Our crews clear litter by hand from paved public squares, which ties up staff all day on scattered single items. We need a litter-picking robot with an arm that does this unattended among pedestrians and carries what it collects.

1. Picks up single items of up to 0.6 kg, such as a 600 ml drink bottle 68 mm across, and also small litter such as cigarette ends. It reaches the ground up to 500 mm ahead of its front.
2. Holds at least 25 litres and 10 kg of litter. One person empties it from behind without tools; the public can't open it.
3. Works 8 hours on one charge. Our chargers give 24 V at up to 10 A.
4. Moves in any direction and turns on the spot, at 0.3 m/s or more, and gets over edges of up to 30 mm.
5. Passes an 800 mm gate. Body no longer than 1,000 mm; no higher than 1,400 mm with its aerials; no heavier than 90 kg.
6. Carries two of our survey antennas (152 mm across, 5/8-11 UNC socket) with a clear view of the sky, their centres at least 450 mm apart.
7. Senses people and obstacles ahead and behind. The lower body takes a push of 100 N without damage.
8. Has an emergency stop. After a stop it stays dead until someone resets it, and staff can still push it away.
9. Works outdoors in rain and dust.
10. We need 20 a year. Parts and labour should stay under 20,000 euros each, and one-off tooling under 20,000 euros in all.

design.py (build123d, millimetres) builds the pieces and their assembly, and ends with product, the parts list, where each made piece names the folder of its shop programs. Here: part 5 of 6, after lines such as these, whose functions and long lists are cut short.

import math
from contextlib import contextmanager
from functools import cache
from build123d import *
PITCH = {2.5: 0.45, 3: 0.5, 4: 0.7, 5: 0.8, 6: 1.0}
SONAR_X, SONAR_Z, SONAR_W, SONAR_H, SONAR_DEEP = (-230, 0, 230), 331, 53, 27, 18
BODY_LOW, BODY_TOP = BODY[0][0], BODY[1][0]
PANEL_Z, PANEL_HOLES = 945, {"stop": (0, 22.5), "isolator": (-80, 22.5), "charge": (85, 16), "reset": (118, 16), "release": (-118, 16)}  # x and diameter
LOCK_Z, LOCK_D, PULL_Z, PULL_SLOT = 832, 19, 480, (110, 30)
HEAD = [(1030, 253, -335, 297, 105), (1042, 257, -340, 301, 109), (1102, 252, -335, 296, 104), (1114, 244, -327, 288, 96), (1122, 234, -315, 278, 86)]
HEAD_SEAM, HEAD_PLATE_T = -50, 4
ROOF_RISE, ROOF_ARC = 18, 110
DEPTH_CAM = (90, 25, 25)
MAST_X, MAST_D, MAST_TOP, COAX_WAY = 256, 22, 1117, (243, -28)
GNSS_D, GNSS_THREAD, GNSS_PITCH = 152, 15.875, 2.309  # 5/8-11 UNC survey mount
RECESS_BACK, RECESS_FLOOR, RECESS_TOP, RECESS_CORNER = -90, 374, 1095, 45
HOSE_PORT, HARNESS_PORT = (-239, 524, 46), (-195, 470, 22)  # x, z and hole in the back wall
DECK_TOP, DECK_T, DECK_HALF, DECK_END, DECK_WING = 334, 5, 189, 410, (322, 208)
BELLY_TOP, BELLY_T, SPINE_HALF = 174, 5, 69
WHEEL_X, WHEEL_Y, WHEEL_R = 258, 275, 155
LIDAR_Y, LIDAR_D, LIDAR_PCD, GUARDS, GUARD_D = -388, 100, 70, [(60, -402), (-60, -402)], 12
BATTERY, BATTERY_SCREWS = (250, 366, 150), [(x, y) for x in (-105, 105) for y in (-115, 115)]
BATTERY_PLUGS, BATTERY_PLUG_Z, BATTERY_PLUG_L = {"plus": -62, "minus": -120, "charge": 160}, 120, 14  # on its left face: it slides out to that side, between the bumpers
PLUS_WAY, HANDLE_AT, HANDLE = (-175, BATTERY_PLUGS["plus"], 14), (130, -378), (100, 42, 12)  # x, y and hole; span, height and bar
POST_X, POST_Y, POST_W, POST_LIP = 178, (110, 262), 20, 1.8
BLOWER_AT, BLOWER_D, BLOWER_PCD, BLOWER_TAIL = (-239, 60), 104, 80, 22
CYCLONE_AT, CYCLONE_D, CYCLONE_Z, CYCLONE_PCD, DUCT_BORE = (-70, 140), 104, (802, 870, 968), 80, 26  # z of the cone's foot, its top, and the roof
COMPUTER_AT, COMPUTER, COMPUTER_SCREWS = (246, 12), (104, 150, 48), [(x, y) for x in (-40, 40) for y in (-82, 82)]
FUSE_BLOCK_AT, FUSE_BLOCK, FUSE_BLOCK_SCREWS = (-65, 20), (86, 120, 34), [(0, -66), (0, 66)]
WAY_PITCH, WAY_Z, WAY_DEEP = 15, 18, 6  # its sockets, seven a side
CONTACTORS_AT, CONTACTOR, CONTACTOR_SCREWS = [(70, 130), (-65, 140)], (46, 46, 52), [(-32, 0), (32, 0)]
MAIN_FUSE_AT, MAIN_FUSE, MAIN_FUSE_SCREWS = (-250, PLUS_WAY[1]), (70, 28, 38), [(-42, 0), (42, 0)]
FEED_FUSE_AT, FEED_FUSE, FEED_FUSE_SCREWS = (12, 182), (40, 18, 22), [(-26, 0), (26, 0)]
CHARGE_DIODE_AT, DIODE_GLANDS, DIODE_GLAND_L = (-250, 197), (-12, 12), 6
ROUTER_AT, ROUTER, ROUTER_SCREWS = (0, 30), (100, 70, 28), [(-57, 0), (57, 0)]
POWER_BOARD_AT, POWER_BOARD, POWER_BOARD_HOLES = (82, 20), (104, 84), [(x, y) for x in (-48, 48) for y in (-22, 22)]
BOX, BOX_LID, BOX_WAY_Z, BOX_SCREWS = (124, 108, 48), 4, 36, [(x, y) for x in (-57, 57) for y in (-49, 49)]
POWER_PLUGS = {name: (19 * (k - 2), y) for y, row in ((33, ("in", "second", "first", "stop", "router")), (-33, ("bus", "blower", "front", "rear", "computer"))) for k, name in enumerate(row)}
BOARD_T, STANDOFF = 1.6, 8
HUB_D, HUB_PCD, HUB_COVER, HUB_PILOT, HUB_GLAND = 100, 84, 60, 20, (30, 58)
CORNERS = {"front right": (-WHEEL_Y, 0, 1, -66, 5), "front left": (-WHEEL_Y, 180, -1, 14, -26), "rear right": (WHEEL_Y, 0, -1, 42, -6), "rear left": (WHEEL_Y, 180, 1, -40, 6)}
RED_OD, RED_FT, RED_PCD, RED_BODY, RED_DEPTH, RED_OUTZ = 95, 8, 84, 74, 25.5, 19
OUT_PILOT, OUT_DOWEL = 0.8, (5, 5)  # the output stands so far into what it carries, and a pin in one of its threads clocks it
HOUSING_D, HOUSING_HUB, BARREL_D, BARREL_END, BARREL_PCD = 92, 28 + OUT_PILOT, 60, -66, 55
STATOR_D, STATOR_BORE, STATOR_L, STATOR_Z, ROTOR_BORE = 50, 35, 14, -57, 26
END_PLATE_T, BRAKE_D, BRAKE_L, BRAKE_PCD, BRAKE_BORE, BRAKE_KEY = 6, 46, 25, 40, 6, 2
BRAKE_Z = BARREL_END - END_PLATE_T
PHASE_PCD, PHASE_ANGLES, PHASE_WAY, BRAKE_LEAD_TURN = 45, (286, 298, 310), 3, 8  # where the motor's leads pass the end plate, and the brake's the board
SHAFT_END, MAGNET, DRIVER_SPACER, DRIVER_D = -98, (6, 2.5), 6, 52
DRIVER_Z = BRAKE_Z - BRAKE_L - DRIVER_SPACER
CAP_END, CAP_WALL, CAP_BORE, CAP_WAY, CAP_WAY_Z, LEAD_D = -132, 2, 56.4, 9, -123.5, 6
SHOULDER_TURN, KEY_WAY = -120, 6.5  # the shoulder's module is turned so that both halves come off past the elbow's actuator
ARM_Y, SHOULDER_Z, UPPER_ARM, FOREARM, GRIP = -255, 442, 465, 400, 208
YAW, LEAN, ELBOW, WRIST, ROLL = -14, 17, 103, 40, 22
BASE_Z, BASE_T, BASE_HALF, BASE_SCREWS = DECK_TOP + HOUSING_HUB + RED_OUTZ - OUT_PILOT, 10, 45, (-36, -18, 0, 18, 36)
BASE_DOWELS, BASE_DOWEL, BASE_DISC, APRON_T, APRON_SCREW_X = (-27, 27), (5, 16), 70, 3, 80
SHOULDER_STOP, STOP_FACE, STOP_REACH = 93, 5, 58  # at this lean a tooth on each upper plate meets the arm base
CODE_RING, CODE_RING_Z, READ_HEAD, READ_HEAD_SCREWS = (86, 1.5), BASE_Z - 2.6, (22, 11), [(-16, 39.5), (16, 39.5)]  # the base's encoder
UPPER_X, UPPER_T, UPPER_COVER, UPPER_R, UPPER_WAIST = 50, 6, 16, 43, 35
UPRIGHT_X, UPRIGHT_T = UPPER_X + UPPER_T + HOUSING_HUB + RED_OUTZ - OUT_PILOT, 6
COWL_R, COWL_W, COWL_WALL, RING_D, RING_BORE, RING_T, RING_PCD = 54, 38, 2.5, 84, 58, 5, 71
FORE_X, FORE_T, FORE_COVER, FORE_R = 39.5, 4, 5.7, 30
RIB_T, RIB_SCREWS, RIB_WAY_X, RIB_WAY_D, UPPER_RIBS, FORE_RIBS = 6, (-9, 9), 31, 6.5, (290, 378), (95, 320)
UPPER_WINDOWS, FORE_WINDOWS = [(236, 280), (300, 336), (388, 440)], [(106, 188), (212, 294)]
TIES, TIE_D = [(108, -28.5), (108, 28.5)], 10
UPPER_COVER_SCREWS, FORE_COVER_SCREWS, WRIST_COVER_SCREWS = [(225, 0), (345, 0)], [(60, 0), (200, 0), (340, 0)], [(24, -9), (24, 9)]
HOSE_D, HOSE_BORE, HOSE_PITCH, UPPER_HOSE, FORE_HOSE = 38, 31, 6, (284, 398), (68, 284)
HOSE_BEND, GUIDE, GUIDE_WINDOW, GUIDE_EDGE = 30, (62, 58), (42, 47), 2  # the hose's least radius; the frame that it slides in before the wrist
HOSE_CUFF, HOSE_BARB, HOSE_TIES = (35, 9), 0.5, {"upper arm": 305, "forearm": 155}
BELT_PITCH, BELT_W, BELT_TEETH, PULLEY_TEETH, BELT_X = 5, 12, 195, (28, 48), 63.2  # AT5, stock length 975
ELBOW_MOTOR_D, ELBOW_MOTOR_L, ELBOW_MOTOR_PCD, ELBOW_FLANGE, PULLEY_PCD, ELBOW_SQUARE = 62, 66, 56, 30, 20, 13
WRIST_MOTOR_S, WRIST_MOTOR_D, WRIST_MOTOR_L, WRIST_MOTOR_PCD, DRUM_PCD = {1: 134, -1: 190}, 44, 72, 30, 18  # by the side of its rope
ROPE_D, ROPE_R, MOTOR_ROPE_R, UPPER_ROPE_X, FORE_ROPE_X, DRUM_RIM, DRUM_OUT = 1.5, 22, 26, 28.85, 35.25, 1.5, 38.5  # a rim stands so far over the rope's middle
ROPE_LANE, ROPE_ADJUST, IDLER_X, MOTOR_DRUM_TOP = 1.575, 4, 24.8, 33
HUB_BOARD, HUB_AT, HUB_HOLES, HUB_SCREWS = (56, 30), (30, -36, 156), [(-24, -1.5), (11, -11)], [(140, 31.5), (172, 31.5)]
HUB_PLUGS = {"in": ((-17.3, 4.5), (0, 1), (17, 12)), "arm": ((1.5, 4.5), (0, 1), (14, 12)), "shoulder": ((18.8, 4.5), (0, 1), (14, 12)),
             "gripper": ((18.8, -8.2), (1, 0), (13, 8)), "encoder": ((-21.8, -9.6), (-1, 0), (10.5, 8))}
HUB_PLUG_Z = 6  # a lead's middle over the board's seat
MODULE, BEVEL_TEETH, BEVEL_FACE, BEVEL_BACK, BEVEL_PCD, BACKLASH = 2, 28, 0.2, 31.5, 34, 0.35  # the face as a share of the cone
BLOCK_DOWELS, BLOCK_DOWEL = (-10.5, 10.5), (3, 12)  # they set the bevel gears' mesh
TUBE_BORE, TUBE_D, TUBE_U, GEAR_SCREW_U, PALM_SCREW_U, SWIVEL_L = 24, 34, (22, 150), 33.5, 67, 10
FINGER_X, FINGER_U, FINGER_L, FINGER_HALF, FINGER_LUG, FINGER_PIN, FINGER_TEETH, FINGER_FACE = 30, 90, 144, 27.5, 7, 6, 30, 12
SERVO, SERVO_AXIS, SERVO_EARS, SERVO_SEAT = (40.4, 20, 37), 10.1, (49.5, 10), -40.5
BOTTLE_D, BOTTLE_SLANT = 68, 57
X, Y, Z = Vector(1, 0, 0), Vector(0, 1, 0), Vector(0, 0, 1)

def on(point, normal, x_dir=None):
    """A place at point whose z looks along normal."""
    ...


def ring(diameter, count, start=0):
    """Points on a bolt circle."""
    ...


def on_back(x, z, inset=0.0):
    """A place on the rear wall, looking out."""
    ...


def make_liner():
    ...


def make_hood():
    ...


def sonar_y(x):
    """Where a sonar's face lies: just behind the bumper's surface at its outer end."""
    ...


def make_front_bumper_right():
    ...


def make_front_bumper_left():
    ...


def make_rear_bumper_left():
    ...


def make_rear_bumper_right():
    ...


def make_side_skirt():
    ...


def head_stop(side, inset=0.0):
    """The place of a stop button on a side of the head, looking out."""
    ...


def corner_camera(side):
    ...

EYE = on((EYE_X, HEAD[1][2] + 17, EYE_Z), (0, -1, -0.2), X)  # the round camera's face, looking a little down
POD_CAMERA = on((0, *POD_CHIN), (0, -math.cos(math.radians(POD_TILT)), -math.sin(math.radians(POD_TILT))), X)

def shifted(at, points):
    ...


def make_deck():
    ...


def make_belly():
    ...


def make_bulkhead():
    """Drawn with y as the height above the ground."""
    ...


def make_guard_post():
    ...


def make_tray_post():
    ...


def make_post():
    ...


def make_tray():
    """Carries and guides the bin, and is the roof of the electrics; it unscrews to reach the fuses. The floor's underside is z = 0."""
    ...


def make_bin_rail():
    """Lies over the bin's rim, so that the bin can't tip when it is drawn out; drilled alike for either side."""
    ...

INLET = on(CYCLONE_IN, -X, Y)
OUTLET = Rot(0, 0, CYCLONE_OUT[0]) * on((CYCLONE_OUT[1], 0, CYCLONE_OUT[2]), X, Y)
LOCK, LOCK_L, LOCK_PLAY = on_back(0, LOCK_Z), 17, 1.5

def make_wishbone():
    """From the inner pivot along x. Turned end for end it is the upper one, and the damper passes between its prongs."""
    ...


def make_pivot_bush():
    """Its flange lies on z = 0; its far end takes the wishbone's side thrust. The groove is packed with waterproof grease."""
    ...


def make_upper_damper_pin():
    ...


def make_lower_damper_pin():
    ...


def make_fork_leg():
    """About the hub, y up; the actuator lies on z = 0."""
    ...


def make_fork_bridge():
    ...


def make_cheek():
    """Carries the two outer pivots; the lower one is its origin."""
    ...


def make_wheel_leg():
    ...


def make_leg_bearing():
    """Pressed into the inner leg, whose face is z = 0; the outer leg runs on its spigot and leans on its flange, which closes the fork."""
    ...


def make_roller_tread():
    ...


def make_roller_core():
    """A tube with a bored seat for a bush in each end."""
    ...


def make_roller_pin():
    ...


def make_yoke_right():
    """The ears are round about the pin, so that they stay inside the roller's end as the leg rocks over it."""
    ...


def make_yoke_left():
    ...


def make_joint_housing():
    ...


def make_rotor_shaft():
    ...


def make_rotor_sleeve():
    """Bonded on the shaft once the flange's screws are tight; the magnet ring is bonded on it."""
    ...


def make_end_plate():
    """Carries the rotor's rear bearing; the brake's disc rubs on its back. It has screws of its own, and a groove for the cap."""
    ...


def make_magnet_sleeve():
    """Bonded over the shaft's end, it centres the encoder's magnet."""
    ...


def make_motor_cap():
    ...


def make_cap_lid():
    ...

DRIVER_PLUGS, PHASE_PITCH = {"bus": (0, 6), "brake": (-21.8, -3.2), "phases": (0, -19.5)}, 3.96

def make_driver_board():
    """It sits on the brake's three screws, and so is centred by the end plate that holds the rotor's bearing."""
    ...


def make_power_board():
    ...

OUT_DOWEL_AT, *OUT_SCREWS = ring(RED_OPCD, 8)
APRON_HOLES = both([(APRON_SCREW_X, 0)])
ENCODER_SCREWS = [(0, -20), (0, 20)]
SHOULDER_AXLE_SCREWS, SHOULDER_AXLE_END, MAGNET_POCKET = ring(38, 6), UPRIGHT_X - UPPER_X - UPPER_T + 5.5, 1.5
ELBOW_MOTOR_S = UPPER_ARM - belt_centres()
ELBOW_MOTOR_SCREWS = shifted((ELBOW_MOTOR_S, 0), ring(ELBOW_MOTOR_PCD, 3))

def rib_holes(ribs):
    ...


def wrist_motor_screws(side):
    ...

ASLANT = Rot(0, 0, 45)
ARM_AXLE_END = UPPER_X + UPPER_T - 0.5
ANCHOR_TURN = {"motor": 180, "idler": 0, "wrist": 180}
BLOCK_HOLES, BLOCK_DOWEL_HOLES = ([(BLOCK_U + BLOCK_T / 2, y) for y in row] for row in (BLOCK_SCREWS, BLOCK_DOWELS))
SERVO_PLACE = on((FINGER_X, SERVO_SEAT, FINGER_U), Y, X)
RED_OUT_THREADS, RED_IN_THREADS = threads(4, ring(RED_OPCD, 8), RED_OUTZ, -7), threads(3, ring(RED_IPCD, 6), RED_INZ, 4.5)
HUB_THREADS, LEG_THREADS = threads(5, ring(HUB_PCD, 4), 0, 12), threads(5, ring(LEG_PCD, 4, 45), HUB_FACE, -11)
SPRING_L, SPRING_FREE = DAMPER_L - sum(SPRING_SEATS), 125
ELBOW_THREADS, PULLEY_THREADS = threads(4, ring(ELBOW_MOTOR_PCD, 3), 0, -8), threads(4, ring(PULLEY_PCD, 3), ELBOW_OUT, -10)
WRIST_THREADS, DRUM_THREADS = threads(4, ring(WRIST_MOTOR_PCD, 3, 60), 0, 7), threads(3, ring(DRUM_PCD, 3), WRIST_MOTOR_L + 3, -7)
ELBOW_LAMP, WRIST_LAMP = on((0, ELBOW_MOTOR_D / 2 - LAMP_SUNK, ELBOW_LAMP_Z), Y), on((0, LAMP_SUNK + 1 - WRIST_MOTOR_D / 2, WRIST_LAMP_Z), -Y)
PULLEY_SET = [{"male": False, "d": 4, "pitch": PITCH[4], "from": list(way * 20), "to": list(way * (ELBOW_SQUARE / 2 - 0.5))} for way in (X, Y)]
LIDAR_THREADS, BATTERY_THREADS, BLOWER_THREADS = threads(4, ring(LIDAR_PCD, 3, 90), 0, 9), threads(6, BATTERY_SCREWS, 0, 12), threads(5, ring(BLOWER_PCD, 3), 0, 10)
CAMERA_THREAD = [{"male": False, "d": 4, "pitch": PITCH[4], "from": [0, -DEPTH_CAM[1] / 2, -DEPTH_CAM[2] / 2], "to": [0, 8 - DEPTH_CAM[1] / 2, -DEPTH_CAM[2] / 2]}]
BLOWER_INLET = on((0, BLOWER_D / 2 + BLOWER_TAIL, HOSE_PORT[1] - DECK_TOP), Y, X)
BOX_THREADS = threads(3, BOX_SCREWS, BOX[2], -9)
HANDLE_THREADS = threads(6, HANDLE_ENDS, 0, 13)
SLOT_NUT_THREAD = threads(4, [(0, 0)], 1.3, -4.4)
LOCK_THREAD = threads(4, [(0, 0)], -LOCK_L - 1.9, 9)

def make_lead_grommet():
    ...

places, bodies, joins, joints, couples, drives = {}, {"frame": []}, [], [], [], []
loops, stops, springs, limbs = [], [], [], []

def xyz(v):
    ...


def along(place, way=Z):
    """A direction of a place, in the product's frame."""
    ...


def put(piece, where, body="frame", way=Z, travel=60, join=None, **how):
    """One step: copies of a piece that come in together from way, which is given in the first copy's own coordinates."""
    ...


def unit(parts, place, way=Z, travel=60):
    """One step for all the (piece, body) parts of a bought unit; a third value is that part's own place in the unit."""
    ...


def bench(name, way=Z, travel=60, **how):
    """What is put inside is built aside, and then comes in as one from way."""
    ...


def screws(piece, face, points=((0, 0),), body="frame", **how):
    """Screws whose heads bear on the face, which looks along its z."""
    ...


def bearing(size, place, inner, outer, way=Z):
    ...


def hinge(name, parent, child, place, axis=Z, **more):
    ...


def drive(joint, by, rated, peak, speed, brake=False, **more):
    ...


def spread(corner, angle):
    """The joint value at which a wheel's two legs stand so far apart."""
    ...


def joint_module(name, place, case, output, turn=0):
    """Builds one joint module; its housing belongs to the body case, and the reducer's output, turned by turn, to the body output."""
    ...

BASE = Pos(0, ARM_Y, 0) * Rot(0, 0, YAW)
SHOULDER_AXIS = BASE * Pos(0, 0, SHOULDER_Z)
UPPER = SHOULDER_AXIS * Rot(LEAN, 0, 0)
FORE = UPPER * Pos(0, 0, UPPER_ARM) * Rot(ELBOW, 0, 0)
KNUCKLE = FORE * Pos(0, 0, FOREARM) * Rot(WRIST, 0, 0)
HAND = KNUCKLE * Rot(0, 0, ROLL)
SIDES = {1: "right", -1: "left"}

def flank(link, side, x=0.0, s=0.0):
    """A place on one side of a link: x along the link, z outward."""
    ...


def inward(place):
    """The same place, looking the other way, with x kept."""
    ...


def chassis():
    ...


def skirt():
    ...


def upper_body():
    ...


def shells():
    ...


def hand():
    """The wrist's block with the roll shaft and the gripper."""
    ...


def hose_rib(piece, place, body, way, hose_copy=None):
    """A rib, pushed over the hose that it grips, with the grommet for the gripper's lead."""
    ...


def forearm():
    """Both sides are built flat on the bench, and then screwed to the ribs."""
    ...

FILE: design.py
def arm(reducer):
    top, lowered = BASE * Pos(0, 0, BASE_Z + BASE_T), [[0, 0, 50], [0, -400, 0]]
    put("Code ring", Pos(0, ARM_Y, CODE_RING_Z), join=(reducer, "glue"), path=lowered)
    base = put("Arm base", BASE * Pos(0, 0, BASE_Z), "arm base", path=lowered)
    screws("Cap screw M4x14", top, OUT_SCREWS, "arm base")
    put("Read head", top, "arm base")
    screws("Button screw M3x8", top * Pos(0, 0, 3), READ_HEAD_SCREWS, "arm base")
    with bench("arm", along(BASE, -Y), 500):
        made = forearm()
        with bench("hand", along(KNUCKLE), 100):
            roll_gear = hand()
        for side, word in SIDES.items():
            cover, plate = flank(FORE, side, FORE_X + FORE_T), flank(KNUCKLE, side, UPPER_X)
            put("Forearm cover", cover * ASLANT.inverse(), "forearm")
            screws("Button screw M3x6", cover * Pos(0, 0, 2.4), FORE_COVER_SCREWS, "forearm")
            with bench(word + " wrist plate", along(plate), 40):
                seat = put("Wrist plate", plate, "knuckle")
                inner, outer = bearing("6803", plate, "forearm", "knuckle", -Z)
            joins.extend([[inner, made[side, FOREARM], "press"], [outer, seat, "glue"]])
            screws("Cap screw M4x16", plate * Pos(0, 0, UPPER_T), BLOCK_HOLES, "knuckle")
            put("Wrist cover", plate * Pos(0, 0, UPPER_T), "knuckle")
            screws("Cap screw M3x12", plate * Pos(0, 0, UPPER_T + 6), WRIST_COVER_SCREWS, "knuckle")
        upper_arm(made)
    apron = BASE * on((0, -BASE_HALF, BASE_Z + BASE_T / 2), -Y, X)
    put("Apron", apron, "arm base")
    screws("Button screw M3x8", apron * Pos(0, 0, APRON_T), APRON_HOLES, "arm base")
    for side in SIDES:
        face = flank(SHOULDER_AXIS, side, UPRIGHT_X + UPRIGHT_T)
        put("Base dowel", [face * Pos(BASE_Z + BASE_T / 2 - SHOULDER_Z, y, -BASE_DOWEL[1]) for y in BASE_DOWELS], "arm base", join=(base, "press"),
            path=[along(face, Z * 20), along(BASE, Y * -20 + Z * 20), along(BASE, Y * -400)])
        screws("Button screw M5x16", face, [(BASE_Z + BASE_T / 2 - SHOULDER_Z, y) for y in BASE_SCREWS], "arm base")
        put("Cowl", face, "arm base", path=[along(face, Z * 60), [0, 0, 40], along(BASE, Y * -400)])
        put("Cowl ring", face * Pos(0, 0, COWL_WALL), "arm base", travel=30)
        screws("Sunk screw M3x12", face * Pos(0, 0, COWL_WALL + RING_T), ring(RING_PCD, 3), "arm base")
    hinge("base", "frame", "arm base", BASE * Pos(0, 0, BASE_Z), range=[-45 - YAW, 45 - YAW])
    # The ranges are each joint's own; the controller keeps the arm off the body. The shoulder's stop acts before the arm can reach the sill
    hinge("shoulder", "arm base", "upper arm", UPPER, X, range=[-10 - LEAN, SHOULDER_STOP - LEAN])
    stops.append({"joint": "shoulder", "at": SHOULDER_STOP - LEAN, "between": [made[1, "plate"], base]})
    hinge("elbow", "upper arm", "forearm", FORE, X, range=[-140 - ELBOW, 140 - ELBOW])
    hinge("wrist pitch", "forearm", "knuckle", KNUCKLE, X, range=[-110 - WRIST, 110 - WRIST])
    hinge("wrist roll", "knuckle", "hand", HAND, range=[-90 - ROLL, 90 - ROLL])
    for side, word in SIDES.items():
        gear, idler, motor = (f"{word} {part}" for part in ("side gear", "idler", "wrist motor"))
        hinge(gear, "knuckle", gear, KNUCKLE, X)
        hinge(idler, "forearm", idler, FORE, X)
        hinge(motor, "upper arm", motor, UPPER * Pos(0, 0, WRIST_MOTOR_S[side]), X)
        couples.append({"follows": gear, "drive": "wrist roll", "ratio": -side, "between": [made[side, "gear"], roll_gear]})
        couples.append({"follows": idler, "drive": gear, "between": [made[idler], made[gear]], "belt": made[side, "rope"]})
        couples.append({"follows": motor, "drive": idler, "between": [made[motor], made[idler]], "belt": made[side, "upper rope"]})
    # Each idler turns by elbow + pitch +- roll: 100 + 120 + 120 degrees a second, of the 354 that its actuator gives through drums of 26 to 22, at 3 N m
    drive("wrist pitch", made[1, "actuator"], 6, 12, 120, **{"with": "wrist roll"})
    drive("wrist roll", made[-1, "actuator"], 6, 12, 120, **{"with": "wrist pitch"})


def upper_arm(made):
    link = "upper arm"
    for side, word in SIDES.items():
        plate, outside = flank(UPPER, side, UPPER_X), flank(UPPER, side, UPPER_X + UPPER_T)
        with bench(word + " upper arm side", along(plate), 150):
            seat = made[side, "plate"] = put(f"Upper plate {word}", plate, link)
            inner, outer = bearing("6803", plate * Pos(UPPER_ARM, 0), "forearm", link, -Z)
            motor, foot = SIDES[-side] + " wrist motor", flank(UPPER, -side, -UPPER_X, WRIST_MOTOR_S[-side])
            turn = Rot(0, 0, ANCHOR_TURN["motor"] - (side * (ELBOW + WRIST) + ROLL) * ROPE_R / MOTOR_ROPE_R)
            with bench(motor, along(foot), 100):
                made[-side, "actuator"] = unit([("Wrist actuator", link), ("Wrist actuator output", motor, turn), ("Wrist lamp", link, WRIST_LAMP)], foot)[:2]
                made[motor] = put("Motor drum", foot * turn * Pos(0, 0, UPPER_X), motor)
                screws("Cap screw M3x14", foot * turn * Pos(0, 0, UPPER_X + MOTOR_DRUM_TOP), ring(DRUM_PCD, 3), motor)
            screws("Button screw M4x12", outside, wrist_motor_screws(-side), link)
            if side > 0:
                drive_side(plate, outside)
            else:
                made["axle"] = put("Shoulder axle", outside, link)
                screws("Button screw M4x12", inward(plate), SHOULDER_AXLE_SCREWS, link)
                put("Encoder magnet", outside * Pos(0, 0, SHOULDER_AXLE_END - MAGNET_POCKET), link, join=(made["axle"], "glue"))
        joins.extend([[inner, made[side, 0], "press"], [outer, seat, "glue"]])
        if side > 0:
            with bench("upper arm ribs", along(plate, -Z), 150):
                hose_copy = put("Upper arm hose", UPPER, link)
                put("Hose tie", UPPER * Pos(0, 0, HOSE_TIES[link]), link, join=(hose_copy, "tie"), in_place="tied")
                for s, way in zip(UPPER_RIBS, (-Z, Z)):
                    hose_rib("Upper rib", UPPER * Pos(0, 0, s - RIB_T / 2), link, way, hose_copy)
            put("Tie rod", [inward(plate) * Pos(p) for p in TIES], link)
        screws("Cap screw M3x12", outside, rib_holes(UPPER_RIBS), link)
        screws("Sunk screw M4x16" if side > 0 else "Cap screw M4x14", outside, TIES, link)
    for side, word in SIDES.items():
        made[side, "upper rope"] = put(f"{word.title()} arm rope", flank(UPPER, side, UPPER_ROPE_X, WRIST_MOTOR_S[side]), link, in_place="wound")
    small, large = flank(UPPER, 1, BELT_X, ELBOW_MOTOR_S), flank(UPPER, 1, BELT_X, UPPER_ARM)
    wheel = put("Elbow pulley", flank(FORE, 1, BELT_X), "forearm")
    for way in (X, Y):
        put("Set screw M4x10", flank(FORE, 1, BELT_X) * on(way * (ELBOW_SQUARE / 2 + 10), way), "forearm", travel=40)
    pinion = put("Motor pulley", small, "elbow motor")
    screws("Sunk screw M4x20", small * Pos(0, 0, BELT_W / 2 + 0.8), ring(PULLEY_PCD, 3), "elbow motor")
    belt = put("Elbow belt", small, link, in_place="wound")
    hinge("elbow motor", link, "elbow motor", small)
    couples.append({"follows": "elbow motor", "drive": "elbow", "between": [pinion, wheel], "belt": belt})
    # An encoder on the elbow's own axle reads the forearm, whatever belt and brake have done
    put("Encoder magnet", flank(FORE, -1, ARM_AXLE_END - MAGNET_POCKET), "forearm", join=(made[-1, 0], "glue"))
    seat = flank(UPPER, -1, UPPER_X + UPPER_T, UPPER_ARM)
    put("Elbow encoder", seat, link)
    screws("Button screw M3x8", seat * Pos(0, 0, 3), ENCODER_SCREWS, link)
    for side in SIDES:
        outside, plate = flank(UPPER, side, UPPER_X + UPPER_T), flank(SHOULDER_AXIS, side, UPRIGHT_X)
        put("Upper cover", outside * ASLANT.inverse(), link, travel=90)
        screws("Cap screw M3x12", outside * Pos(0, 0, 6), UPPER_COVER_SCREWS, link)
        if side > 0:
            put("Drive upright", plate, "arm base")
            screws("Cap screw M4x10", plate * Pos(0, 0, UPRIGHT_T), OUT_SCREWS, "arm base")
        else:
            with bench("bearing upright", along(plate), 40):
                seat = put("Bearing upright", plate, "arm base")
                inner, outer = bearing("6803", plate, link, "arm base", -Z)
            joins.extend([[inner, made["axle"], "press"], [outer, seat, "glue"]])
            put("Shoulder encoder", plate * Pos(0, 0, UPRIGHT_T), "arm base")
            screws("Button screw M3x8", plate * Pos(0, 0, UPRIGHT_T + 3), ENCODER_SCREWS, "arm base")


def drive_side(plate, outside):
    """What the upper arm's right plate carries: the shoulder's module, the elbow's actuator and the hub board."""
    link = "upper arm"
    with bench("shoulder joint", along(plate), 120):
        joint_module("shoulder", outside * Pos(0, 0, HOUSING_HUB) * Rot(0, 0, SHOULDER_TURN), link, "arm base", -LEAN - SHOULDER_TURN)
    screws("Cap screw M4x16", inward(plate), ring(RED_PCD, 6, 30), link)
    actuator = unit([("Elbow actuator", link), ("Elbow actuator output", "elbow motor"), ("Elbow lamp", link, ELBOW_LAMP)], plate * Pos(ELBOW_MOTOR_S, 0), -Z, 90)
    # Pushed by hand, the forearm gives way against the brake at 20.6 N m; the belt's teeth bear 26 and its cords 32
    drive("elbow", actuator[:2], 18, 20, 100, brake=True)
    screws("Cap screw M4x12", outside, ELBOW_MOTOR_SCREWS, link)
    put("Hub frame", UPPER, link, -Y)
    screws("Tapping screw 2.9x13", outside, HUB_SCREWS, link)
    board = UPPER * on(HUB_AT, -Y, Z)
    put("Hub board", board, link)
    screws("Tapping screw 2.2x6.5", board * Pos(0, 0, BOARD_T), HUB_HOLES, link)


def litter():
    held = HAND * Pos(0, 0, GRIP) * Rot(BOTTLE_SLANT, 0, 0) * Pos(0, 0, -32)
    put("Bottle", held, "bottle", Z, 150)
    joints.append({"name": "drop", "type": "slide", "on": "hand", "moves": "bottle", "at": xyz(held.position), "axis": along(HAND), "range": [0, 150], "loose": True})



RED, DARK, TAN = "red rubber", "black rubber", "#c8b08c plastic"
cables = []


def through(body, frame, *points):
    return [(body, (frame * Pos(p)).position) for p in points]


def fixed(*points):
    return through("frame", Location(), *points)


def cable(d, finish, corners, radius=None):
    """A cable along straight runs between (body, point) corners, bent round each."""
    points = [p for _, p in corners]
    ways = [(b - a).normalized() for a, b in zip(points, points[1:])]
    wanted = [0, *((radius or 4 * d) * math.tan(math.radians(a.get_angle(b)) / 2) for a, b in zip(ways, ways[1:])), 0]
    room = [min(1, 0.98 * (b - a).length / (u + v or 1)) for a, b, u, v in zip(points, points[1:], wanted, wanted[1:])]
    run = [(corners[0][0], points[0], ways[0])]
    for k in range(1, len(points) - 1):
        back = wanted[k] * min(room[k - 1], room[k])
        run += [(corners[k][0], points[k] - ways[k - 1] * back, ways[k - 1]), (corners[k][0], points[k] + ways[k] * back, ways[k])][:1 + (back > 0.5)]
    run.append((corners[-1][0], points[-1], ways[-1]))
    spaced = [step for step, after in zip(run, run[1:]) if step is run[0] or (after[1] - step[1]).length > d / 2] + run[-1:]
    cables.append({"d": d, "finish": finish, "through": [[body, xyz(p), xyz(way)] for body, p, way in spaced]})


def box_way(side, k, out=30):
    """Straight into a socket of the distribution box, counted from the middle one."""
    return fixed(*[(FUSE_BLOCK_AT[0] + side * (FUSE_BLOCK[0] / 2 + u), FUSE_BLOCK_AT[1] + k * WAY_PITCH, DECK_TOP + WAY_Z) for u in (out, -WAY_DEEP)])


def battery_plug(name, x, top):
    """Out of the battery's left face, and up through the deck at x."""
    y, z = BATTERY_PLUGS[name], BELLY_TOP + BATTERY_PLUG_Z
    return fixed((-BATTERY[0] / 2 - BATTERY_PLUG_L, y, z), (x, y, z), (x, y, top))


def power_plug(name, out, *then):
    """Up out of a plug on the power board, through its grommet to so far beyond the box, and on."""
    (u, v), level = POWER_PLUGS[name], DECK_TOP + BOX_WAY_Z
    (x, y), (_, beyond) = shifted(POWER_BOARD_AT, [(u, v), (u, math.copysign(BOX[1] / 2 + out, v))])
    return fixed((x, y, DECK_TOP + CAP_WALL + STANDOFF + BOARD_T + 7), (x, y, level), (x, beyond, level), *then)


def panel_back(name, x=0):
    """Straight out of the back of a control on the rear panel."""
    return through("frame", on_back(PANEL_HOLES[name][0], PANEL_Z), (x, 0, -42), (x, 0, -85))


def supply_leads():
    (fx, fy), ((ax, ay), (bx, by)), low, lane, level = MAIN_FUSE_AT, CONTACTORS_AT, DECK_TOP + 14, DECK_TOP + 7, DECK_TOP + BOX_WAY_Z
    box_end, stud, high, post = FUSE_BLOCK_AT[1] + FUSE_BLOCK[1] / 2, CONTACTOR[0] / 2, PANEL_Z - 14, -POST_X - 17
    cable(8, RED, battery_plug("plus", PLUS_WAY[0], low + 17) + fixed((fx + MAIN_FUSE[0] / 2, fy, low + 17)), 24)
    cable(8, DARK, battery_plug("minus", -168, lane) + fixed((-40, -95, lane), (-40, -68, low + 8), (-40, FUSE_BLOCK_AT[1] - FUSE_BLOCK[1] / 2, low + 8)))
    cable(8, RED, fixed((fx - 20, fy + MAIN_FUSE[1] / 2, low + 17), (fx - 20, -18, low + 17), (-165, -10, 388), (-156, 190, 388), (post, 212, 388), (post, 230, 460), (post, 230, high - 12), (-130, 226, high - 12)) + panel_back("isolator", 5)[::-1], 25)
    cable(8, RED, panel_back("isolator", -5) + fixed((-125, 212, high - 20), (post, 212, high - 30), (post, 200, low + 24), (ax + 6, 205, low + 24), (ax + 6, ay + stud, low + 24)), 25)
    cable(8, RED, fixed((ax - stud, ay, low + 10), (bx + stud, ay, low + 10)))
    cable(8, RED, fixed((bx, by - stud, low + 10), (bx, box_end, low + 10)))
    gx, gy = FEED_FUSE_AT
    cable(5, RED, fixed((ax - 14, ay + stud, low), (ax - 14, gy, low), (gx + FEED_FUSE[0] / 2, gy, low)), 15)
    cable(5, RED, power_plug("in", 18, (gx - 12, 112, level + 8), (gx - 12, 150, low), (gx - 12, gy - FEED_FUSE[1] / 2, low)), 15)
    cable(5, DARK, power_plug("bus", 18, (-2, -52, level)) + box_way(1, 0, 20), 15)
    cable(5, DARK, power_plug("first", ay - stud - POWER_BOARD_AT[1] - BOX[1] / 2), 15)
    cable(5, DARK, power_plug("second", 20, (-18, 94, level), (-18, by + 12, level), (bx + stud, by + 12, level)), 15)
    cable(5, DARK, power_plug("stop", 20, (115, 175, level), (195, 190, 385), (195, 190, high), (0, 190, high)) + panel_back("stop")[::-1], 15)
    cable(4, DARK, panel_back("stop", -7) + fixed((70, 215, PANEL_Z + 12)) + panel_back("reset")[::-1])
    cable(4, DARK, panel_back("stop", 7) + fixed((-60, 205, PANEL_Z + 26)) + panel_back("release", -3)[::-1])
    # On from the rear stop button to the head's right one, and from there to its left one
    cable(4, DARK, through("frame", on_back(0, PANEL_Z), (0, 7, -42), (0, 7, -62)) + fixed((25, 234, 1000), (25, 225, 1085), (165, 100, 1085)) + through("frame", head_stop(1), (5, 0, -70), (5, 0, -42)))
    cable(4, DARK, through("frame", head_stop(1), (-5, 0, -42), (-5, 0, -70)) + fixed((150, -185, 1095), (-150, -185, 1095)) + through("frame", head_stop(-1), (0, 0, -70), (0, 0, -42)))
    flat, socket_x = DECK_TOP + 4, FUSE_BLOCK_AT[0] - 30
    cable(5, DARK, panel_back("release", 3) + fixed((-206, 214, PANEL_Z), (-206, 214, flat), (-112, 214, flat), (-112, 120, flat), (socket_x, 100, low), (socket_x, box_end, low)), 15)
    inlet, outlet = [fixed(*[(CHARGE_DIODE_AT[0] + u, CHARGE_DIODE_AT[1], DECK_TOP + FEED_FUSE[2] + z) for z in (DIODE_GLAND_L, 40)]) for u in DIODE_GLANDS[::-1]]
    cable(7, DARK, battery_plug("charge", -228, DECK_TOP + FEED_FUSE[2] + 40) + outlet[::-1], 22)
    cable(7, DARK, inlet + fixed((-206, 242, 450), (-206, 242, high + 32), (60, 205, high + 32)) + panel_back("charge")[::-1])
    side, front = COMPUTER_AT[0] - COMPUTER[0] / 2, COMPUTER_AT[1] - COMPUTER[1] / 2
    cable(5, DARK, power_plug("computer", 50, (COMPUTER_AT[0] - 10, -84, 358), (COMPUTER_AT[0] - 10, front, 358)), 15)
    cable(4, DARK, fixed((side, 79, 343), (12, 79, 343)) + box_way(1, 1, 34))
    blower = BLOWER_AT[0] + BLOWER_D / 2 - 4
    cable(6, DARK, fixed((blower, BLOWER_AT[1], DECK_TOP + WAY_Z), (-165, BLOWER_AT[1], DECK_TOP + WAY_Z)) + box_way(-1, 0, 45), 19)
    cable(5, DARK, power_plug("blower", 30, (-120, -64, 378), (-150, BLOWER_AT[1] + 6, 400), (blower, BLOWER_AT[1] + 6, 400)), 15)

def leg_leads():
    for corner, (y, turn, *_) in CORNERS.items():
        side, end, fork = (-1 if turn else 1), (1 if y > 0 else -1), corner + " fork"
        hub, rise, lane = Pos(side * WHEEL_X, y, WHEEL_R), HUB_D / 2 + 24, DECK_TOP + 18
        gland, top = side * HUB_GLAND[0], HUB_GLAND[1]
        inner = through(fork, hub, (-gland, 0, top), (-gland, 0, rise), (-side * 80, 24 * end, rise))
        outer = through(fork, hub, (gland, 0, top), (gland, 0, rise), (side * 70, 0, rise), (side * 70, 0, 190), (side * 20, 0, 190))
        inner += fixed((side * 135, y + 31 * end, 222), (side * 100, y + 31 * end, 235), (side * 100, y + 31 * end, lane), (side * 128, y - 80 * end, lane))
        outer += fixed((side * 215, y, lane + 4), (side * 200, y - 50 * end, lane + 4), (side * 138, y - 80 * end, lane))
        for lead, x, way in ((inner, 128, 3 * end), (outer, 138, 2 * end)):
            across = FUSE_BLOCK_AT[1] + (x - 62) * end
            cable(6, DARK, lead + (box_way(-1, way, x + FUSE_BLOCK_AT[0] - FUSE_BLOCK[0] / 2) if side < 0 else fixed((x, across, lane), (8, across, lane)) + box_way(1, way)), 19)


def sensor_leads():
    (cx, cy), front, lane = COMPUTER_AT, COMPUTER_AT[1] - COMPUTER[1] / 2, DECK_TOP + 10
    for end, plug in ((1, "front"), (-1, "rear")):
        backs = [(x, end * (sonar_y(x) + SONAR_DEEP)) for x in SONAR_X]
        for (x0, y0), (x1, y1), u in zip(backs, backs[1:], (8, 8)):
            cable(3, DARK, fixed((x0 + u, y0, SONAR_Z + 8), (x0 + u, -end * 378, lane), (x1 - u, -end * 378, lane), (x1 - u, y1, SONAR_Z + 8)))
        x, y = backs[-1]
        round_box = [(161, -72, 370), (161, 60, 370)] * (end < 0)
        cable(5, DARK, power_plug(plug, 38, *round_box, (160, -130 * end, lane), (160, -365 * end, lane), (x + 8, -365 * end, lane), (x + 8, y, SONAR_Z + 8)), 15)
    cable(5, DARK, fixed((36, LIDAR_Y, 262), (125, LIDAR_Y, 262), (125, -345, 275), (125, -345, lane), (170, -200, lane), (cx - 30, -120, lane), (cx - 30, front, lane)))
    top = BODY_TOP + HEAD_PLATE_T + 14
    ends = [through("frame", POD_CAMERA, (0, 0, -DEPTH_CAM[2]), (0, 0, -40)) + fixed((0, -250, 1082), (70, -100, top)), through("frame", EYE, (0, 0, -26), (0, 0, -60)) + fixed((-90, -160, top), (80, -70, top))]
    ends += [through("frame", corner_camera(side), (0, 0, -DEPTH_CAM[2]), (0, 0, -70)) + fixed((90, -60 - 20 * side, top)) for side in (1, -1)]
    ends += [fixed((side * COAX_WAY[0], COAX_WAY[1], MAST_TOP + 17), (side * COAX_WAY[0], COAX_WAY[1], top + 10), (100, COAX_WAY[1], top + 10)) for side in (1, -1)]
    ends.append(fixed((ROUTER_AT[0] + 20, ROUTER_AT[1] + ROUTER[1] / 2, top), (ROUTER_AT[0] + 20, 110, top)))
    for k, start in enumerate(ends):
        y, x = 118 + 6 * k, cx - 40 + 8 * k
        cable(4, DARK, start + fixed((118, y, top), (118, y + 14, 960), (x, y + 14, 860), (x, y + 14, 360), (x, cy + COMPUTER[1] / 2, 360)))
    cable(5, DARK, power_plug("router", 20, (150, 160, 384), (200, 165, 390), (200, 165, 860), (110, 165, 960), (110, 165, top), (-20, 165, top), (-20, ROUTER_AT[1] + ROUTER[1] / 2, top)), 15)
    cable(3, DARK, fixed((0, HEAD_SEAM, HEAD[-1][0] + ROOF_RISE - 12), (0, HEAD_SEAM, top), (0, ROUTER_AT[1] - ROUTER[1] / 2, top)))


def module_leads(body, place):
    """Motor and brake leads, which pass between the board and the cap to their plugs; returns the start of the bus lead, whose jacket ends in the cap's grommet."""
    face, r, gap = DRIVER_Z - BOARD_T, PHASE_PCD / 2, (DRIVER_D + CAP_BORE) / 4
    over = CAP_END + CAP_WALL + 2
    for k, (a, finish) in enumerate(zip(PHASE_ANGLES, (RED, "yellow rubber", DARK))):  # 0.75 mm2, PTFE
        x, y = shifted(DRIVER_PLUGS["phases"], [((k - 1) * PHASE_PITCH, 0)])[0]
        rise = through(body, place * Rot(0, 0, a), (r, 0, STATOR_Z - 4), (r, 0, BRAKE_Z - 0.3), (gap, 0, BRAKE_Z - 7), (gap, 0, over))
        cable(1.8, finish, rise + through(body, place, (x, y, over), (x, y, face - 7)), 5.5)
    x, y = DRIVER_PLUGS["brake"]
    for u in (-1, 1):
        rise = through(body, place * Rot(0, 0, BRAKE_LEAD_TURN), (BRAKE_D / 2 - 0.2, u, BRAKE_Z - 16), (gap, u, BRAKE_Z - 16), (gap, u, face - 18))
        cable(1.2, "blue rubber", rise + through(body, place, (-x, y + u, face - 18), (-x, y + u, face - 4)), 3.7)
    (x, y), mouth = DRIVER_PLUGS["bus"], BARREL_D / 2 - 2 * CAP_WALL
    for u, finish in ((-1, RED), (1, DARK)):  # two of its seven cores are drawn
        cable(1.6, finish, through(body, place, (x + u, y + 1.5 * u, face - 7), (x + u, y + 1.5 * u, over), (u, y + 9, over), (u, mouth - 5, CAP_WAY_Z), (u, mouth, CAP_WAY_Z)), 5)
    return through(body, place, (0, mouth - 1, CAP_WAY_Z))


def arm_leads():
    link, board = "upper arm", UPPER * on(HUB_AT, -Y, Z)

    def hub(name, out):
        """Flat out of a plug, to so far from its pins."""
        (x, y), (dx, dy), _ = HUB_PLUGS[name]
        return through(link, board, *[(x + dx * u, y + dy * u, HUB_PLUG_Z) for u in (5, out)])

    def upper(*points):
        return through(link, UPPER, *points)
    base, level = module_leads("frame", Pos(0, ARM_Y, DECK_TOP + HOUSING_HUB)), DECK_TOP + HOUSING_HUB + CAP_WAY_Z
    # Every drive's lead has two cores of 0.5 mm2 a pole behind a 10 A fuse, and is wired pin for pin; the harness has three of 0.75 behind 20 A
    cable(LEAD_D, DARK, base + fixed((0, -198, level), (148, -198, level), (148, -165, 300), (148, -165, 366), (8, -120, 366), (4, -16, 366)) + box_way(1, -1, 26), 19)
    module = flank(UPPER, 1, UPPER_X + UPPER_T + HOUSING_HUB) * Rot(0, 0, SHOULDER_TURN)
    shoulder, way = module_leads(link, module) + through(link, module, (0, 64, CAP_WAY_Z)), UPPER_X + UPPER_T + HOUSING_HUB + CAP_WAY_Z
    cable(LEAD_D, DARK, shoulder + upper((way - 6, -42, 56)) + hub("shoulder", 70)[::-1], 19)
    (x, z, _), back = HARNESS_PORT, RECESS_BACK
    # The harness hangs in a loop behind the arm that is slack over the whole range of base and shoulder
    cable(8, DARK, hub("in", 50) + upper((-24, -42, 89), (-24, 80, 89)) + fixed((-75, -115, 650), (-150, -125, 620), (x, -170, z + 20), (x, -140, z), (x, back + 40, z), (x, back + 40, 352)) + box_way(-1, -1, 42))
    tail = UPPER_X - ELBOW_MOTOR_L
    feed, onward = [upper((tail, -6, s), (tail - 20, -6, s), (tail - 20, y, s)) for y, s in ((-50, ELBOW_MOTOR_S - 7), (-42, ELBOW_MOTOR_S + 3))]
    cable(LEAD_D, DARK, feed + upper((tail - 20, -50, HUB_AT[2] + HUB_PLUGS["arm"][0][0])) + hub("arm", 24)[::-1], 19)
    first, second, r = WRIST_MOTOR_S[1], WRIST_MOTOR_S[-1], WRIST_MOTOR_D / 2
    cable(LEAD_D, DARK, onward + upper((tail - 20, -42, first), (tail - 20, -r, first)), 19)
    cable(LEAD_D, DARK, upper((15, r - 1, first), (15, 42, first), (15, 42, second), (15, r - 1, second)), 19)
    under, window = -UPPER_X - UPPER_T - 5, sum(UPPER_WINDOWS[0]) / 2  # the elbow encoder's lead runs under the left cover, and in through a window
    cable(3, DARK, upper((under, 0, UPPER_ARM - 14), (under, 0, UPPER_ARM - 35), (under, -17, UPPER_ARM - 65), (under, -17, window + 10), (-42, -17, window - 6), (-42, -40, window - 24), (3, -31, 212), (3, -31, 116)) + hub("encoder", 22)[::-1])
    face = flank(SHOULDER_AXIS, -1, UPRIGHT_X + UPRIGHT_T)
    head = BASE * Pos(0, BASE_HALF, BASE_Z + BASE_T + 5)
    # The shoulder's encoder is chained to the base's, on the same body; their one lead hangs in a loop that is slack over the base's whole range
    cable(3, DARK, through("arm base", face, (8, 0, 7), (8, 0, 20), (8, 66, 20)) + through("arm base", head, (-90, 21, 0), (-6, 21, 0), (-6, 0, 0)))
    cable(3, DARK, through("arm base", head, (6, 0, 0), (6, 40, 0)) + fixed((-10, -120, 450), (-90, -105, 520), (x + 5, -150, z + 10), (x + 5, -120, z - 3), (x + 5, back + 52, z - 3), (x + 5, back + 52, 342), (-165, 10, 342)) + box_way(-1, 1, 50), 20)
    ribs, servo = [(RIB_WAY_X, 0, UPPER_RIBS[0] - 20), (RIB_WAY_X, 0, UPPER_RIBS[1] + 10), (22.6, 0, UPPER_ARM - 35), (22.6, 0, UPPER_ARM)], HAND * SERVO_PLACE
    # The gripper's lead hangs under the wrist, in a loop that reaches round the mitre gears at every pitch and roll
    cable(3, DARK, hub("gripper", 40) + upper((42, 0, 235), *ribs) + through("forearm", FORE, (22.6, 0, 40), (RIB_WAY_X, 0, FORE_RIBS[0] - 12), (RIB_WAY_X, 0, FORE_RIBS[1] + 16), (26, -45, FOREARM - 45), (20, -140, FOREARM - 45))
          + through("hand", servo, (-10, 90, -100), (-10, 30, -22), (-10, SERVO[1] / 2, -22)))


def hoses():
    (x, z, _), axis = HOSE_PORT, Pos(CYCLONE_AT)
    inlet, tail = (axis * INLET).position, Pos(*BLOWER_AT, DECK_TOP) * BLOWER_INLET
    cable(HOSE_D - 2, TAN, through("frame", axis * OUTLET, (0, 0, 0), (0, 0, 128)) + through("frame", tail, (0, 0, 82), (0, 0, 0)), 70)
    cable(HOSE_D - 2, TAN, fixed(inlet, (-224, inlet.Y, inlet.Z), (x, inlet.Y - 6, 640), (x, -24, 640), (x, -24, z), (x, -175, z), (-130, -190, z + 10)) + through("upper arm", UPPER, (-10, 90, 205), (0, 0, 250), (0, 0, UPPER_HOSE[0])), 60)
    cable(HOSE_D - 2, TAN, through("upper arm", UPPER, (0, 0, UPPER_HOSE[1]), (0, 0, UPPER_ARM))[:1] + through("forearm", FORE, (0, 0, 0), (0, 0, FORE_HOSE[0])), 52)
    # The hose slides in the guide and bows between the ribs: at the end of the pitch it has stretched by a tenth, and its least radius is 34
    cable(HOSE_D - 2, TAN, through("forearm", FORE, (0, 0, FORE_HOSE[1]), (0, 0, FORE_RIBS[1])) + through("knuckle", KNUCKLE, (0, 0, -14), (0, 0, TUBE_U[0] - SWIVEL_L)), 60)


# ======== Pieces ========

AL, BLACK, PALE, SLATE = "aluminium 6061-T6", "black anodised", "#d4d7db paint", "#34373c paint"
MADE = {
    ("ABS", "#1b1c20 paint"): ["Liner", "Hood"],
    ("ABS", PALE): ["Shell right", "Shell left", "Rear panel", "Door", "Roof"],
    ("HDPE", "#202124 plastic"): ["Bin"],
    ("PA12", SLATE): ["Front bumper right", "Front bumper left", "Rear bumper right", "Rear bumper left", "Side skirt"],
    ("PA12", PALE): ["Sill right", "Sill left", "Jamb right", "Jamb left", "Brow right", "Brow left", "Nape right", "Nape left", "Hub frame"],
    ("PA12", "#3d4249 paint"): ["Cowl", "Upper cover"],
    ("PA12", "#9aa0a8 paint"): ["Forearm cover", "Driven finger", "Following finger"],
    ("PA12", "#26282c paint"): ["Pod", "Wrist cover"],
    ("PA12", "#1d1e21 plastic"): ["Door bracket", "Door pull", "Handhold cup", "Keeper", "Panel frame", "Chute right", "Chute left", "Drip lip", "Liner foot right", "Liner foot left", "Cleat", "Bin catch", "Cyclone",
                                  "Baffle right", "Baffle left", "Motor cap", "Cap lid", "Palm"],
    ("acrylic", "clear"): ["Window"],
    (AL, BLACK): ["Deck", "Belly", "Bulkhead", "Head plate", "Wishbone", "Fork leg", "Fork bridge", "Cheek", "Wheel leg", "Yoke right", "Yoke left", "Arm base", "Apron", "Drive upright", "Bearing upright", "Upper plate right", "Upper plate left",
                  "Upper rib", "Forearm rib", "Forearm plate", "Wrist plate", "Wrist block", "Guard post", "Tie rod", "Mast", "Mast bar", "Joint housing", "Cowl ring", "Motor drum", "Idler drum", "Wrist drum", "Suction tube", "Hose guide"],
    (AL, "aluminium"): ["Tray post", "Roller core", "Rotor sleeve", "Magnet sleeve"],
    ("aluminium 6063-T6", "aluminium"): ["Post", "Bin rail"],
    ("aluminium 5052-H32", "aluminium"): ["Tray"],
    ("aluminium 7075-T6", "aluminium"): ["Shoulder axle", "Arm axle"],
    ("stainless steel 303", "stainless steel"): ["Roller pin", "Rotor shaft", "Elbow axle"],
    ("alloy steel 42CrMo4", "zinc steel"): ["Upper damper pin", "Lower damper pin"],
    ("stainless steel 304", "stainless steel"): ["Lock tongue"],
    ("steel C45", "#1b1c20 paint"): ["End plate"],
    ("phosphor bronze", "bronze"): ["Pivot bush"],
    ("acetal (POM)", "black plastic"): ["Leg bearing"],
    ("rubber", "#2f3032 rubber"): ["Roller tread", "Finger pad", "Dump flap"],
    ("FR4", "black"): ["Driver board", "Hub board", "Power board"],
}


def male(d, pitch, start, end):
    return [{"male": True, "d": d, "pitch": pitch, "from": [0, 0, start], "to": [0, 0, end]}]


def female(d, pitch, start, end):
    return [{**male(d, pitch, start, end)[0], "male": False}]


def sold(name, finish, grams, tapped=None, **more):
    return {"bought": name, "finish": finish, "grams": grams, **({"threads": tapped} if tapped else {}), **more}


REDUCER = "strain wave reducer, hollow unit 20, 160 to 1, 40 N m, bore 21"
MOTOR = "frameless torque motor 50 x 14, bore 26, 0.42 N m, 24 V 9 A winding"
BRAKE = "spring-applied brake 0.5 N m, 24 V, bore 6, 46 x 25"
LEG_DRIVE = "flat servo actuator 100 x 48, 24 V 150 W, planetary gearbox 30 to 1, 12 N m, with brake and its release input, encoder, CAN driver and cable gland, IP65"
ELBOW_DRIVE = "servo actuator 62 x 66, 24 V 80 W, planetary gearbox 60 to 1, 10.8 N m, with brake that slips at 12 N m and has a release input, battery-free multi-turn absolute encoder and CAN driver"
WRIST_DRIVE = "servo actuator 44 x 72, 24 V 30 W, planetary gearbox 120 to 1, 3.6 N m at 50 rpm, with battery-free multi-turn absolute encoder and CAN driver"
GRIP_DRIVE = "brushless CAN servo 40 x 20 x 37, 7.4 V 15 W, 4 N m, stall 6 N m"
DAMPER = f"coil-over oil damper, eyes 10, spring 18 N/mm, {SPRING_FREE} free"
GNSS = "survey GNSS antenna 152, 5 V 0.2 W, 5/8-11 mount"
SONAR = "ultrasonic ranging sensor, two heads, 12 V 0.3 W, IP67"
CAM_LOCK = "cam lock 19 with wing knob and key"
THIN_BEARING = "thin section bearing 30 x 42 x 7, radial, 2.9 kN"
ROPE = "stainless steel wire rope 1.5, 7 x 19, with swaged ball stops 4"
HOSE = f"corrugated stretch suction hose 38 x 31, with wire helix, bend radius {HOSE_BEND}"
SWIVEL = "swivel hose connector, spigot 26, barbed for hose bore 31"
MITRE = f"mitre gear, module {MODULE}, {BEVEL_TEETH} teeth, steel C45, teeth induction hardened, finish bored"
BOUGHT = {
    "Reducer housing": sold(REDUCER, "steel", 938), "Reducer output": sold(REDUCER, "steel", 276, RED_OUT_THREADS), "Reducer input": sold(REDUCER, "steel", 120, RED_IN_THREADS),
    "Stator": sold(MOTOR, "copper", 113), "Rotor": sold(MOTOR, "nickel", 49),
    "Brake body": sold(BRAKE, "zinc steel", 177), "Brake disc": sold(BRAKE, "dark grey plastic", 13),
    "Encoder magnet": {"bought": "MAGNET 6x2.5"},
    "Shoulder encoder": sold("absolute magnetic angle encoder 50, 14 bit, CAN, 24 V 0.5 W", BLACK, 22),
    "Elbow encoder": sold("absolute magnetic angle encoder 50, 14 bit, CAN, 24 V 0.5 W, side lead", BLACK, 22),
    "Code ring": sold("absolute magnetic code ring 74 x 86 x 1.5", "stainless steel", 16), "Read head": sold("read head for absolute magnetic code ring, 17 bit, CAN, 24 V 0.5 W, IP67", BLACK, 12),
    "Driver spacer": sold("aluminium round spacer M3 x 6, plain, outside 6", "aluminium", 0.33, material="aluminium"),
    "Output dowel": sold("locating pin %g x %g with M4 stud and hexagon socket, hardened" % OUT_DOWEL, "steel", 1.2, male(4, PITCH[4], 0, -OUT_DOWEL[1]), material="steel"),
    "Base dowel": sold("pull dowel %g m6 x %g, DIN 7979, hardened" % BASE_DOWEL, "steel", 2.1, material="steel"),
    "Wrist dowel": sold("dowel pin %g m6 x %g, ISO 8734, hardened" % BLOCK_DOWEL, "steel", 0.66, material="steel"),
    "Leg actuator": sold(LEG_DRIVE, BLACK, 780, HUB_THREADS), "Leg actuator output": sold(LEG_DRIVE, BLACK, 170, LEG_THREADS),
    "Elbow actuator": sold(ELBOW_DRIVE, BLACK, 470, ELBOW_THREADS), "Elbow actuator output": sold(ELBOW_DRIVE, "steel", 60, PULLEY_THREADS),
    "Wrist actuator": sold(WRIST_DRIVE, BLACK, 260, WRIST_THREADS), "Wrist actuator output": sold(WRIST_DRIVE, "steel", 30, DRUM_THREADS),
    "Elbow lamp": sold(ELBOW_DRIVE, "#3ddc55 plastic", 0.03), "Wrist lamp": sold(WRIST_DRIVE, "#3ddc55 plastic", 0.03),
    "Servo": sold(GRIP_DRIVE, "black plastic", 62), "Servo horn": sold(GRIP_DRIVE, BLACK, 4),
    "Motor pulley": sold(f"timing pulley AT5, {PULLEY_TEETH[0]} teeth, {BELT_W} wide, flanged", "aluminium", 52),
    "Elbow pulley": sold(f"timing pulley AT5, {PULLEY_TEETH[1]} teeth, {BELT_W} wide, square bore {ELBOW_SQUARE}, two set screws", "aluminium", 146, PULLEY_SET),
    "Elbow belt": sold(f"endless timing belt {BELT_W} AT5 {BELT_TEETH * BELT_PITCH}, high-strength grade, 840 N", "black rubber", 39, material="rubber"),
    "Right arm rope": sold(ROPE + " and turnbuckle", "stainless steel", 14, flexible=True), "Left arm rope": sold(ROPE, "stainless steel", 12, flexible=True), "Forearm rope": sold(ROPE + " and turnbuckle", "stainless steel", 15, flexible=True),
    "Upper arm hose": sold(HOSE, "#c8b08c plastic", 32, material="TPE"), "Forearm hose": sold(HOSE, "#c8b08c plastic", 56, material="TPE"),
    "Swivel spigot": sold(SWIVEL, "black plastic", 3), "Swivel cuff": sold(SWIVEL, "black plastic", 3),
    "Nozzle lip": sold("suction cuff 34", "#d8c9b0 rubber", 10, material="silicone"),
    "Hose cuff": sold("smooth end of the suction hose, 35 x 31", "#c8b08c plastic", 2, material="TPE"), "Hose clip": sold("ear clip 35, band 5, stainless", "stainless steel", 3),
    "Hose tie": sold("cable tie 2.5 x 160, nylon, 80 N", "black plastic", 0.5, material="PA6", flexible=True),
    "Side gear": sold(MITRE + " 26", "steel", 89, material="steel C45"), "Roll gear": sold(MITRE + " 30, with hub", "steel", 120, material="steel C45"),
    "Hose grommet": sold("rubber grommet 46 x 39", "black rubber", 6, material="rubber"), "Harness grommet": sold("rubber grommet 22 x 16", "black rubber", 3, material="rubber"),
    "Floor grommet": sold("rubber diaphragm grommet 100 x 72", "black rubber", 16, material="rubber"), "Lead sleeve": sold("insulating sleeve 3 x 2 x 8", "black rubber", 0.03, material="silicone"),
    "Lead grommet": sold("slit rubber grommet 9 x 6", "black rubber", 0.4, material="rubber"),
    "Cap grommet": sold("rubber grommet 9 x 5", "black rubber", 0.5, material="rubber"), "Rib grommet": sold("rubber grommet 6.5 x 3.5", "black rubber", 0.3, material="rubber"),
    "Damper body": sold(DAMPER, BLACK, 95), "Damper rod": sold(DAMPER, "blackened steel", 55), "Damper spring": sold(DAMPER, "#55585c paint", 110),
    "Roller bush": sold("flanged plain bush 8 x 10 x 10, flange 15, plastic", "dark grey plastic", 0.6, material="acetal (POM)"),
    "Pivot screw": sold("shoulder screw 8 x 12, M6, ISO 7379, stainless A2", "stainless steel", 12, male(6, 1, -2.6, -11), material="stainless steel 304"),
    "Bearing 6806 inner ring": sold(THIN_BEARING, "steel", 10), "Bearing 6806 outer ring": sold(THIN_BEARING, "steel", 16),
    **{f"Bearing {size} {part} ring": {"bought": "BEARING " + size} for size in ("688", "6800", "6803") for part in ("inner", "outer")},
    "Circlip": sold("shaft circlip DIN 471 10 x 1, groove 9.6 x 1.1", "blackened spring steel", 0.43, material="spring steel"),
    "E clip": {"bought": "DIN6799 8"}, "Whip nut": {"bought": "ISO4032 M6"}, "Finger pin": {"bought": f"ISO2338 {FINGER_PIN}x{2 * FINGER_HALF:g}"},
    "Brake key": sold("parallel key DIN6885 A 2 x 2 x 7, steel C45", "steel", 0.2),
    "Board standoff": sold("male-female hexagon standoff M3 x 8 + 6, 5.5 across flats, brass", "brass", 1.78, male(3, 0.5, -0.75, -6) + female(3, 0.5, STANDOFF, 2)),
    "Battery": sold("lithium iron phosphate battery pack 24 V 60 Ah, with protection board, thermistor, power sockets and a fused 10 A charge port", "black plastic", 12000, BATTERY_THREADS),
    "Main fuse": sold("bolt-down fuse 60 A in its sealed holder, IP67", "black plastic", 85), "Feed fuse": sold("blade fuse 7.5 A in its sealed holder, IP67", "black plastic", 20),
    "Contactor": sold("sealed contactor 24 V 100 A, coil 4 W, with mirror contact and terminal boots, IP67", "black plastic", 240),
    "Board box": sold("polycarbonate enclosure 124 x 108 x 48, IP67, drilled for its grommets", "#c9ccd0 plastic", 92, BOX_THREADS, material="PC"),
    "Box lid": sold("enclosure lid 124 x 108 with foamed-in gasket", "#c9ccd0 plastic", 45, material="PC"),
    "Deck grommet": sold("push-in rubber grommet 14 x 8", "black rubber", 1.5, material="rubber"),
    "Lifting handle": sold("bow handle 100, bar 12, M6, aluminium, 1000 N", BLACK, 46, HANDLE_THREADS),
    "Slot nut": sold("slide-in nut for profile 20, slot 6, M4, with sprung ball", "zinc steel", 2.2, SLOT_NUT_THREAD, material="mild steel"),
    "Reset button": sold("panel push button 16, momentary, 24 V 3 A, IP67", "#2a62e0 plastic", 16, male(15.8, 1, 0, -16)),
    "Fuse block": sold("sealed, fused distribution box 24 V, 14 ways with blade fuses of 2 to 20 A, with negative bus, CAN hub and two brake release lines, IP67", "black plastic", 260),
    "Computer": sold("fanless vision computer 12 V 30 W, with two CAN ports, GNSS receiver and inertial sensor, IP67", BLACK, 900),
    "Router": sold("cellular router 12 V 5 W", "black paint", 220),
    "Blower": sold("brushless suction blower 24 V 250 W with driver and filter", "black plastic", 1400, BLOWER_THREADS),
    "Lidar": sold("planar laser scanner 12 V 6 W, 180 degrees", "black plastic", 620, LIDAR_THREADS),
    "Depth camera": sold("stereo depth camera 90 x 25 x 25, 5 V 3 W", "#23252b plastic", 72, CAMERA_THREAD),
    "Eye camera": sold("wide-angle colour camera 28, 5 V 1 W, IP67", "#0f1018 plastic", 30),
    "Sonar": sold(SONAR, "#1b1c20 plastic", 22), "Sonar horn": sold(SONAR, "#aab0b8 plastic", 1),
    "Antenna base": sold(GNSS, "#3d4249 paint", 260, female(GNSS_THREAD, GNSS_PITCH, 0, 19)), "Antenna rim": sold(GNSS, "#e8702a plastic", 30), "Antenna dome": sold(GNSS, "#e9ebee plastic", 90),
    "Whip": sold("cellular whip antenna 122, M6 stud", "black rubber", 18, male(6, 1, 0, -12)),
    "Stop button": sold("emergency stop button 22, two break contacts, 24 V 3 A", "red plastic", 55, male(22, 1, 0, -16)),
    "Isolator": sold("battery isolator switch 22, 48 V 100 A", "red plastic", 80, male(22, 1, 0, -16)),
    "Charge socket": sold("charge socket 16, two recessed female contacts, 30 V 10 A, IP67", "nickel", 16, male(15.8, 1, 0, -16) + male(16, 1, 3, 10)),
    "Charge cap": sold("screw cap M16 x 1 with gasket and lanyard, IP67", "black plastic", 3, female(16, 1, 4, 10)),
    "Charge diode": sold("potted ideal diode 60 V 15 A, IP67", "black plastic", 35),
    "Release switch": sold("panel key switch 16, 3 positions, spring return, 2 NO, 24 V 3 A, IP65", "nickel", 26, male(15.8, 1, 0, -16)),
    "Switch nut": sold("panel nut M22 x 1", "black plastic", 2, female(22, 1, 0, 5)), "Socket nut": sold("panel nut M16 x 1", "nickel", 3, female(15.8, 1, 0, 3)),
    "Lock barrel": sold(CAM_LOCK, "chrome", 22, male(LOCK_D - 0.2, 1, 0, 0.3 - LOCK_L)), "Lock plug": sold(CAM_LOCK, "chrome", 30, LOCK_THREAD),
    "Lock nut": sold("panel nut M19 x 1", "zinc steel", 4, female(LOCK_D - 0.2, 1, 0, 4)), "Lock washer": sold("large washer ISO 7093 M4", "zinc steel", 0.8),
    "Bottle": sold("PET drink bottle 600 ml", "#2a62e0 plastic", 28, prop=True),
}


def arm_pose(*angles):
    """Joint values for the angles of base, shoulder, elbow, wrist pitch and wrist roll, counted from the arm standing straight up."""
    return {name: a - drawn for name, a, drawn in zip(("base", "shoulder", "elbow", "wrist pitch", "wrist roll"), angles, (YAW, LEAN, ELBOW, WRIST, ROLL))}


def wheel_step():
    moves = {}
    for corner, (_, turn, _, outer, inner) in CORNERS.items():
        end = 0 if abs(outer) < abs(inner) else math.copysign(90, outer)
        moves |= {corner + " wheel": (-1 if turn else 1) * (end - outer), corner + " spread": spread(corner, 90)}
    return moves


def copies(name, piece):
    return [place * piece for place in places[name]]


if __name__ == "__main__":
    base_reducer = chassis()
    skirt()
    upper_body()
    arm(base_reducer)
    shells()
    litter()
    for lay in (supply_leads, leg_leads, sensor_leads, arm_leads, hoses):
        lay()
    assembly = Compound(children=[
        *copies("Belly", make_belly()),  # Belly
        *copies("Bulkhead", make_bulkhead()),  # Bulkhead
        *copies("Pivot bush", make_pivot_bush()),  # Pivot bush
        *copies("Wishbone", make_wishbone()),  # Wishbone
        *copies("Upper damper pin", make_upper_damper_pin()),  # Upper damper pin
        *copies("Lower damper pin", make_lower_damper_pin()),  # Lower damper pin
        *copies("Fork leg", make_fork_leg()),  # Fork leg
        *copies("Wheel leg", make_wheel_leg()),  # Wheel leg
        *copies("Leg bearing", make_leg_bearing()),  # Leg bearing
        *copies("Yoke right", make_yoke_right()),  # Yoke right
        *copies("Roller core", make_roller_core()),  # Roller core
        *copies("Roller tread", make_roller_tread()),  # Roller tread
        *copies("Roller pin", make_roller_pin()),  # Roller pin
        *copies("Cheek", make_cheek()),  # Cheek
        *copies("Fork bridge", make_fork_bridge()),  # Fork bridge
        *copies("Yoke left", make_yoke_left()),  # Yoke left
        *copies("Guard post", make_guard_post()),  # Guard post
        *copies("Deck", make_deck()),  # Deck
        *copies("Rotor shaft", make_rotor_shaft()),  # Rotor shaft
        *copies("Rotor sleeve", make_rotor_sleeve()),  # Rotor sleeve
        *copies("Joint housing", make_joint_housing()),  # Joint housing
        *copies("End plate", make_end_plate()),  # End plate
        *copies("Magnet sleeve", make_magnet_sleeve()),  # Magnet sleeve
        *copies("Motor cap", make_motor_cap()),  # Motor cap
        *copies("Cap lid", make_cap_lid()),  # Cap lid
        *copies("Lead grommet", make_lead_grommet()),  # Lead grommet
        *copies("Driver board", make_driver_board()),  # Driver board
        *copies("Post", make_post()),  # Post
        *copies("Tray post", make_tray_post()),  # Tray post
        *copies("Power board", make_power_board()),  # Power board
        *copies("Tray", make_tray()),  # Tray
        *copies("Bin rail", make_bin_rail()),  # Bin rail
        *copies("Front bumper right", make_front_bumper_right()),  # Front bumper right
        *copies("Front bumper left", make_front_bumper_left()),  # Front bumper left
        *copies("Rear bumper left", make_rear_bumper_left()),  # Rear bumper left
        *copies("Rear bumper right", make_rear_bumper_right()),  # Rear bumper right
        *copies("Side skirt", make_side_skirt()),  # Side skirt
        *copies("Liner", make_liner()),  # Liner
        *copies("Hood", make_hood()),  # Hood
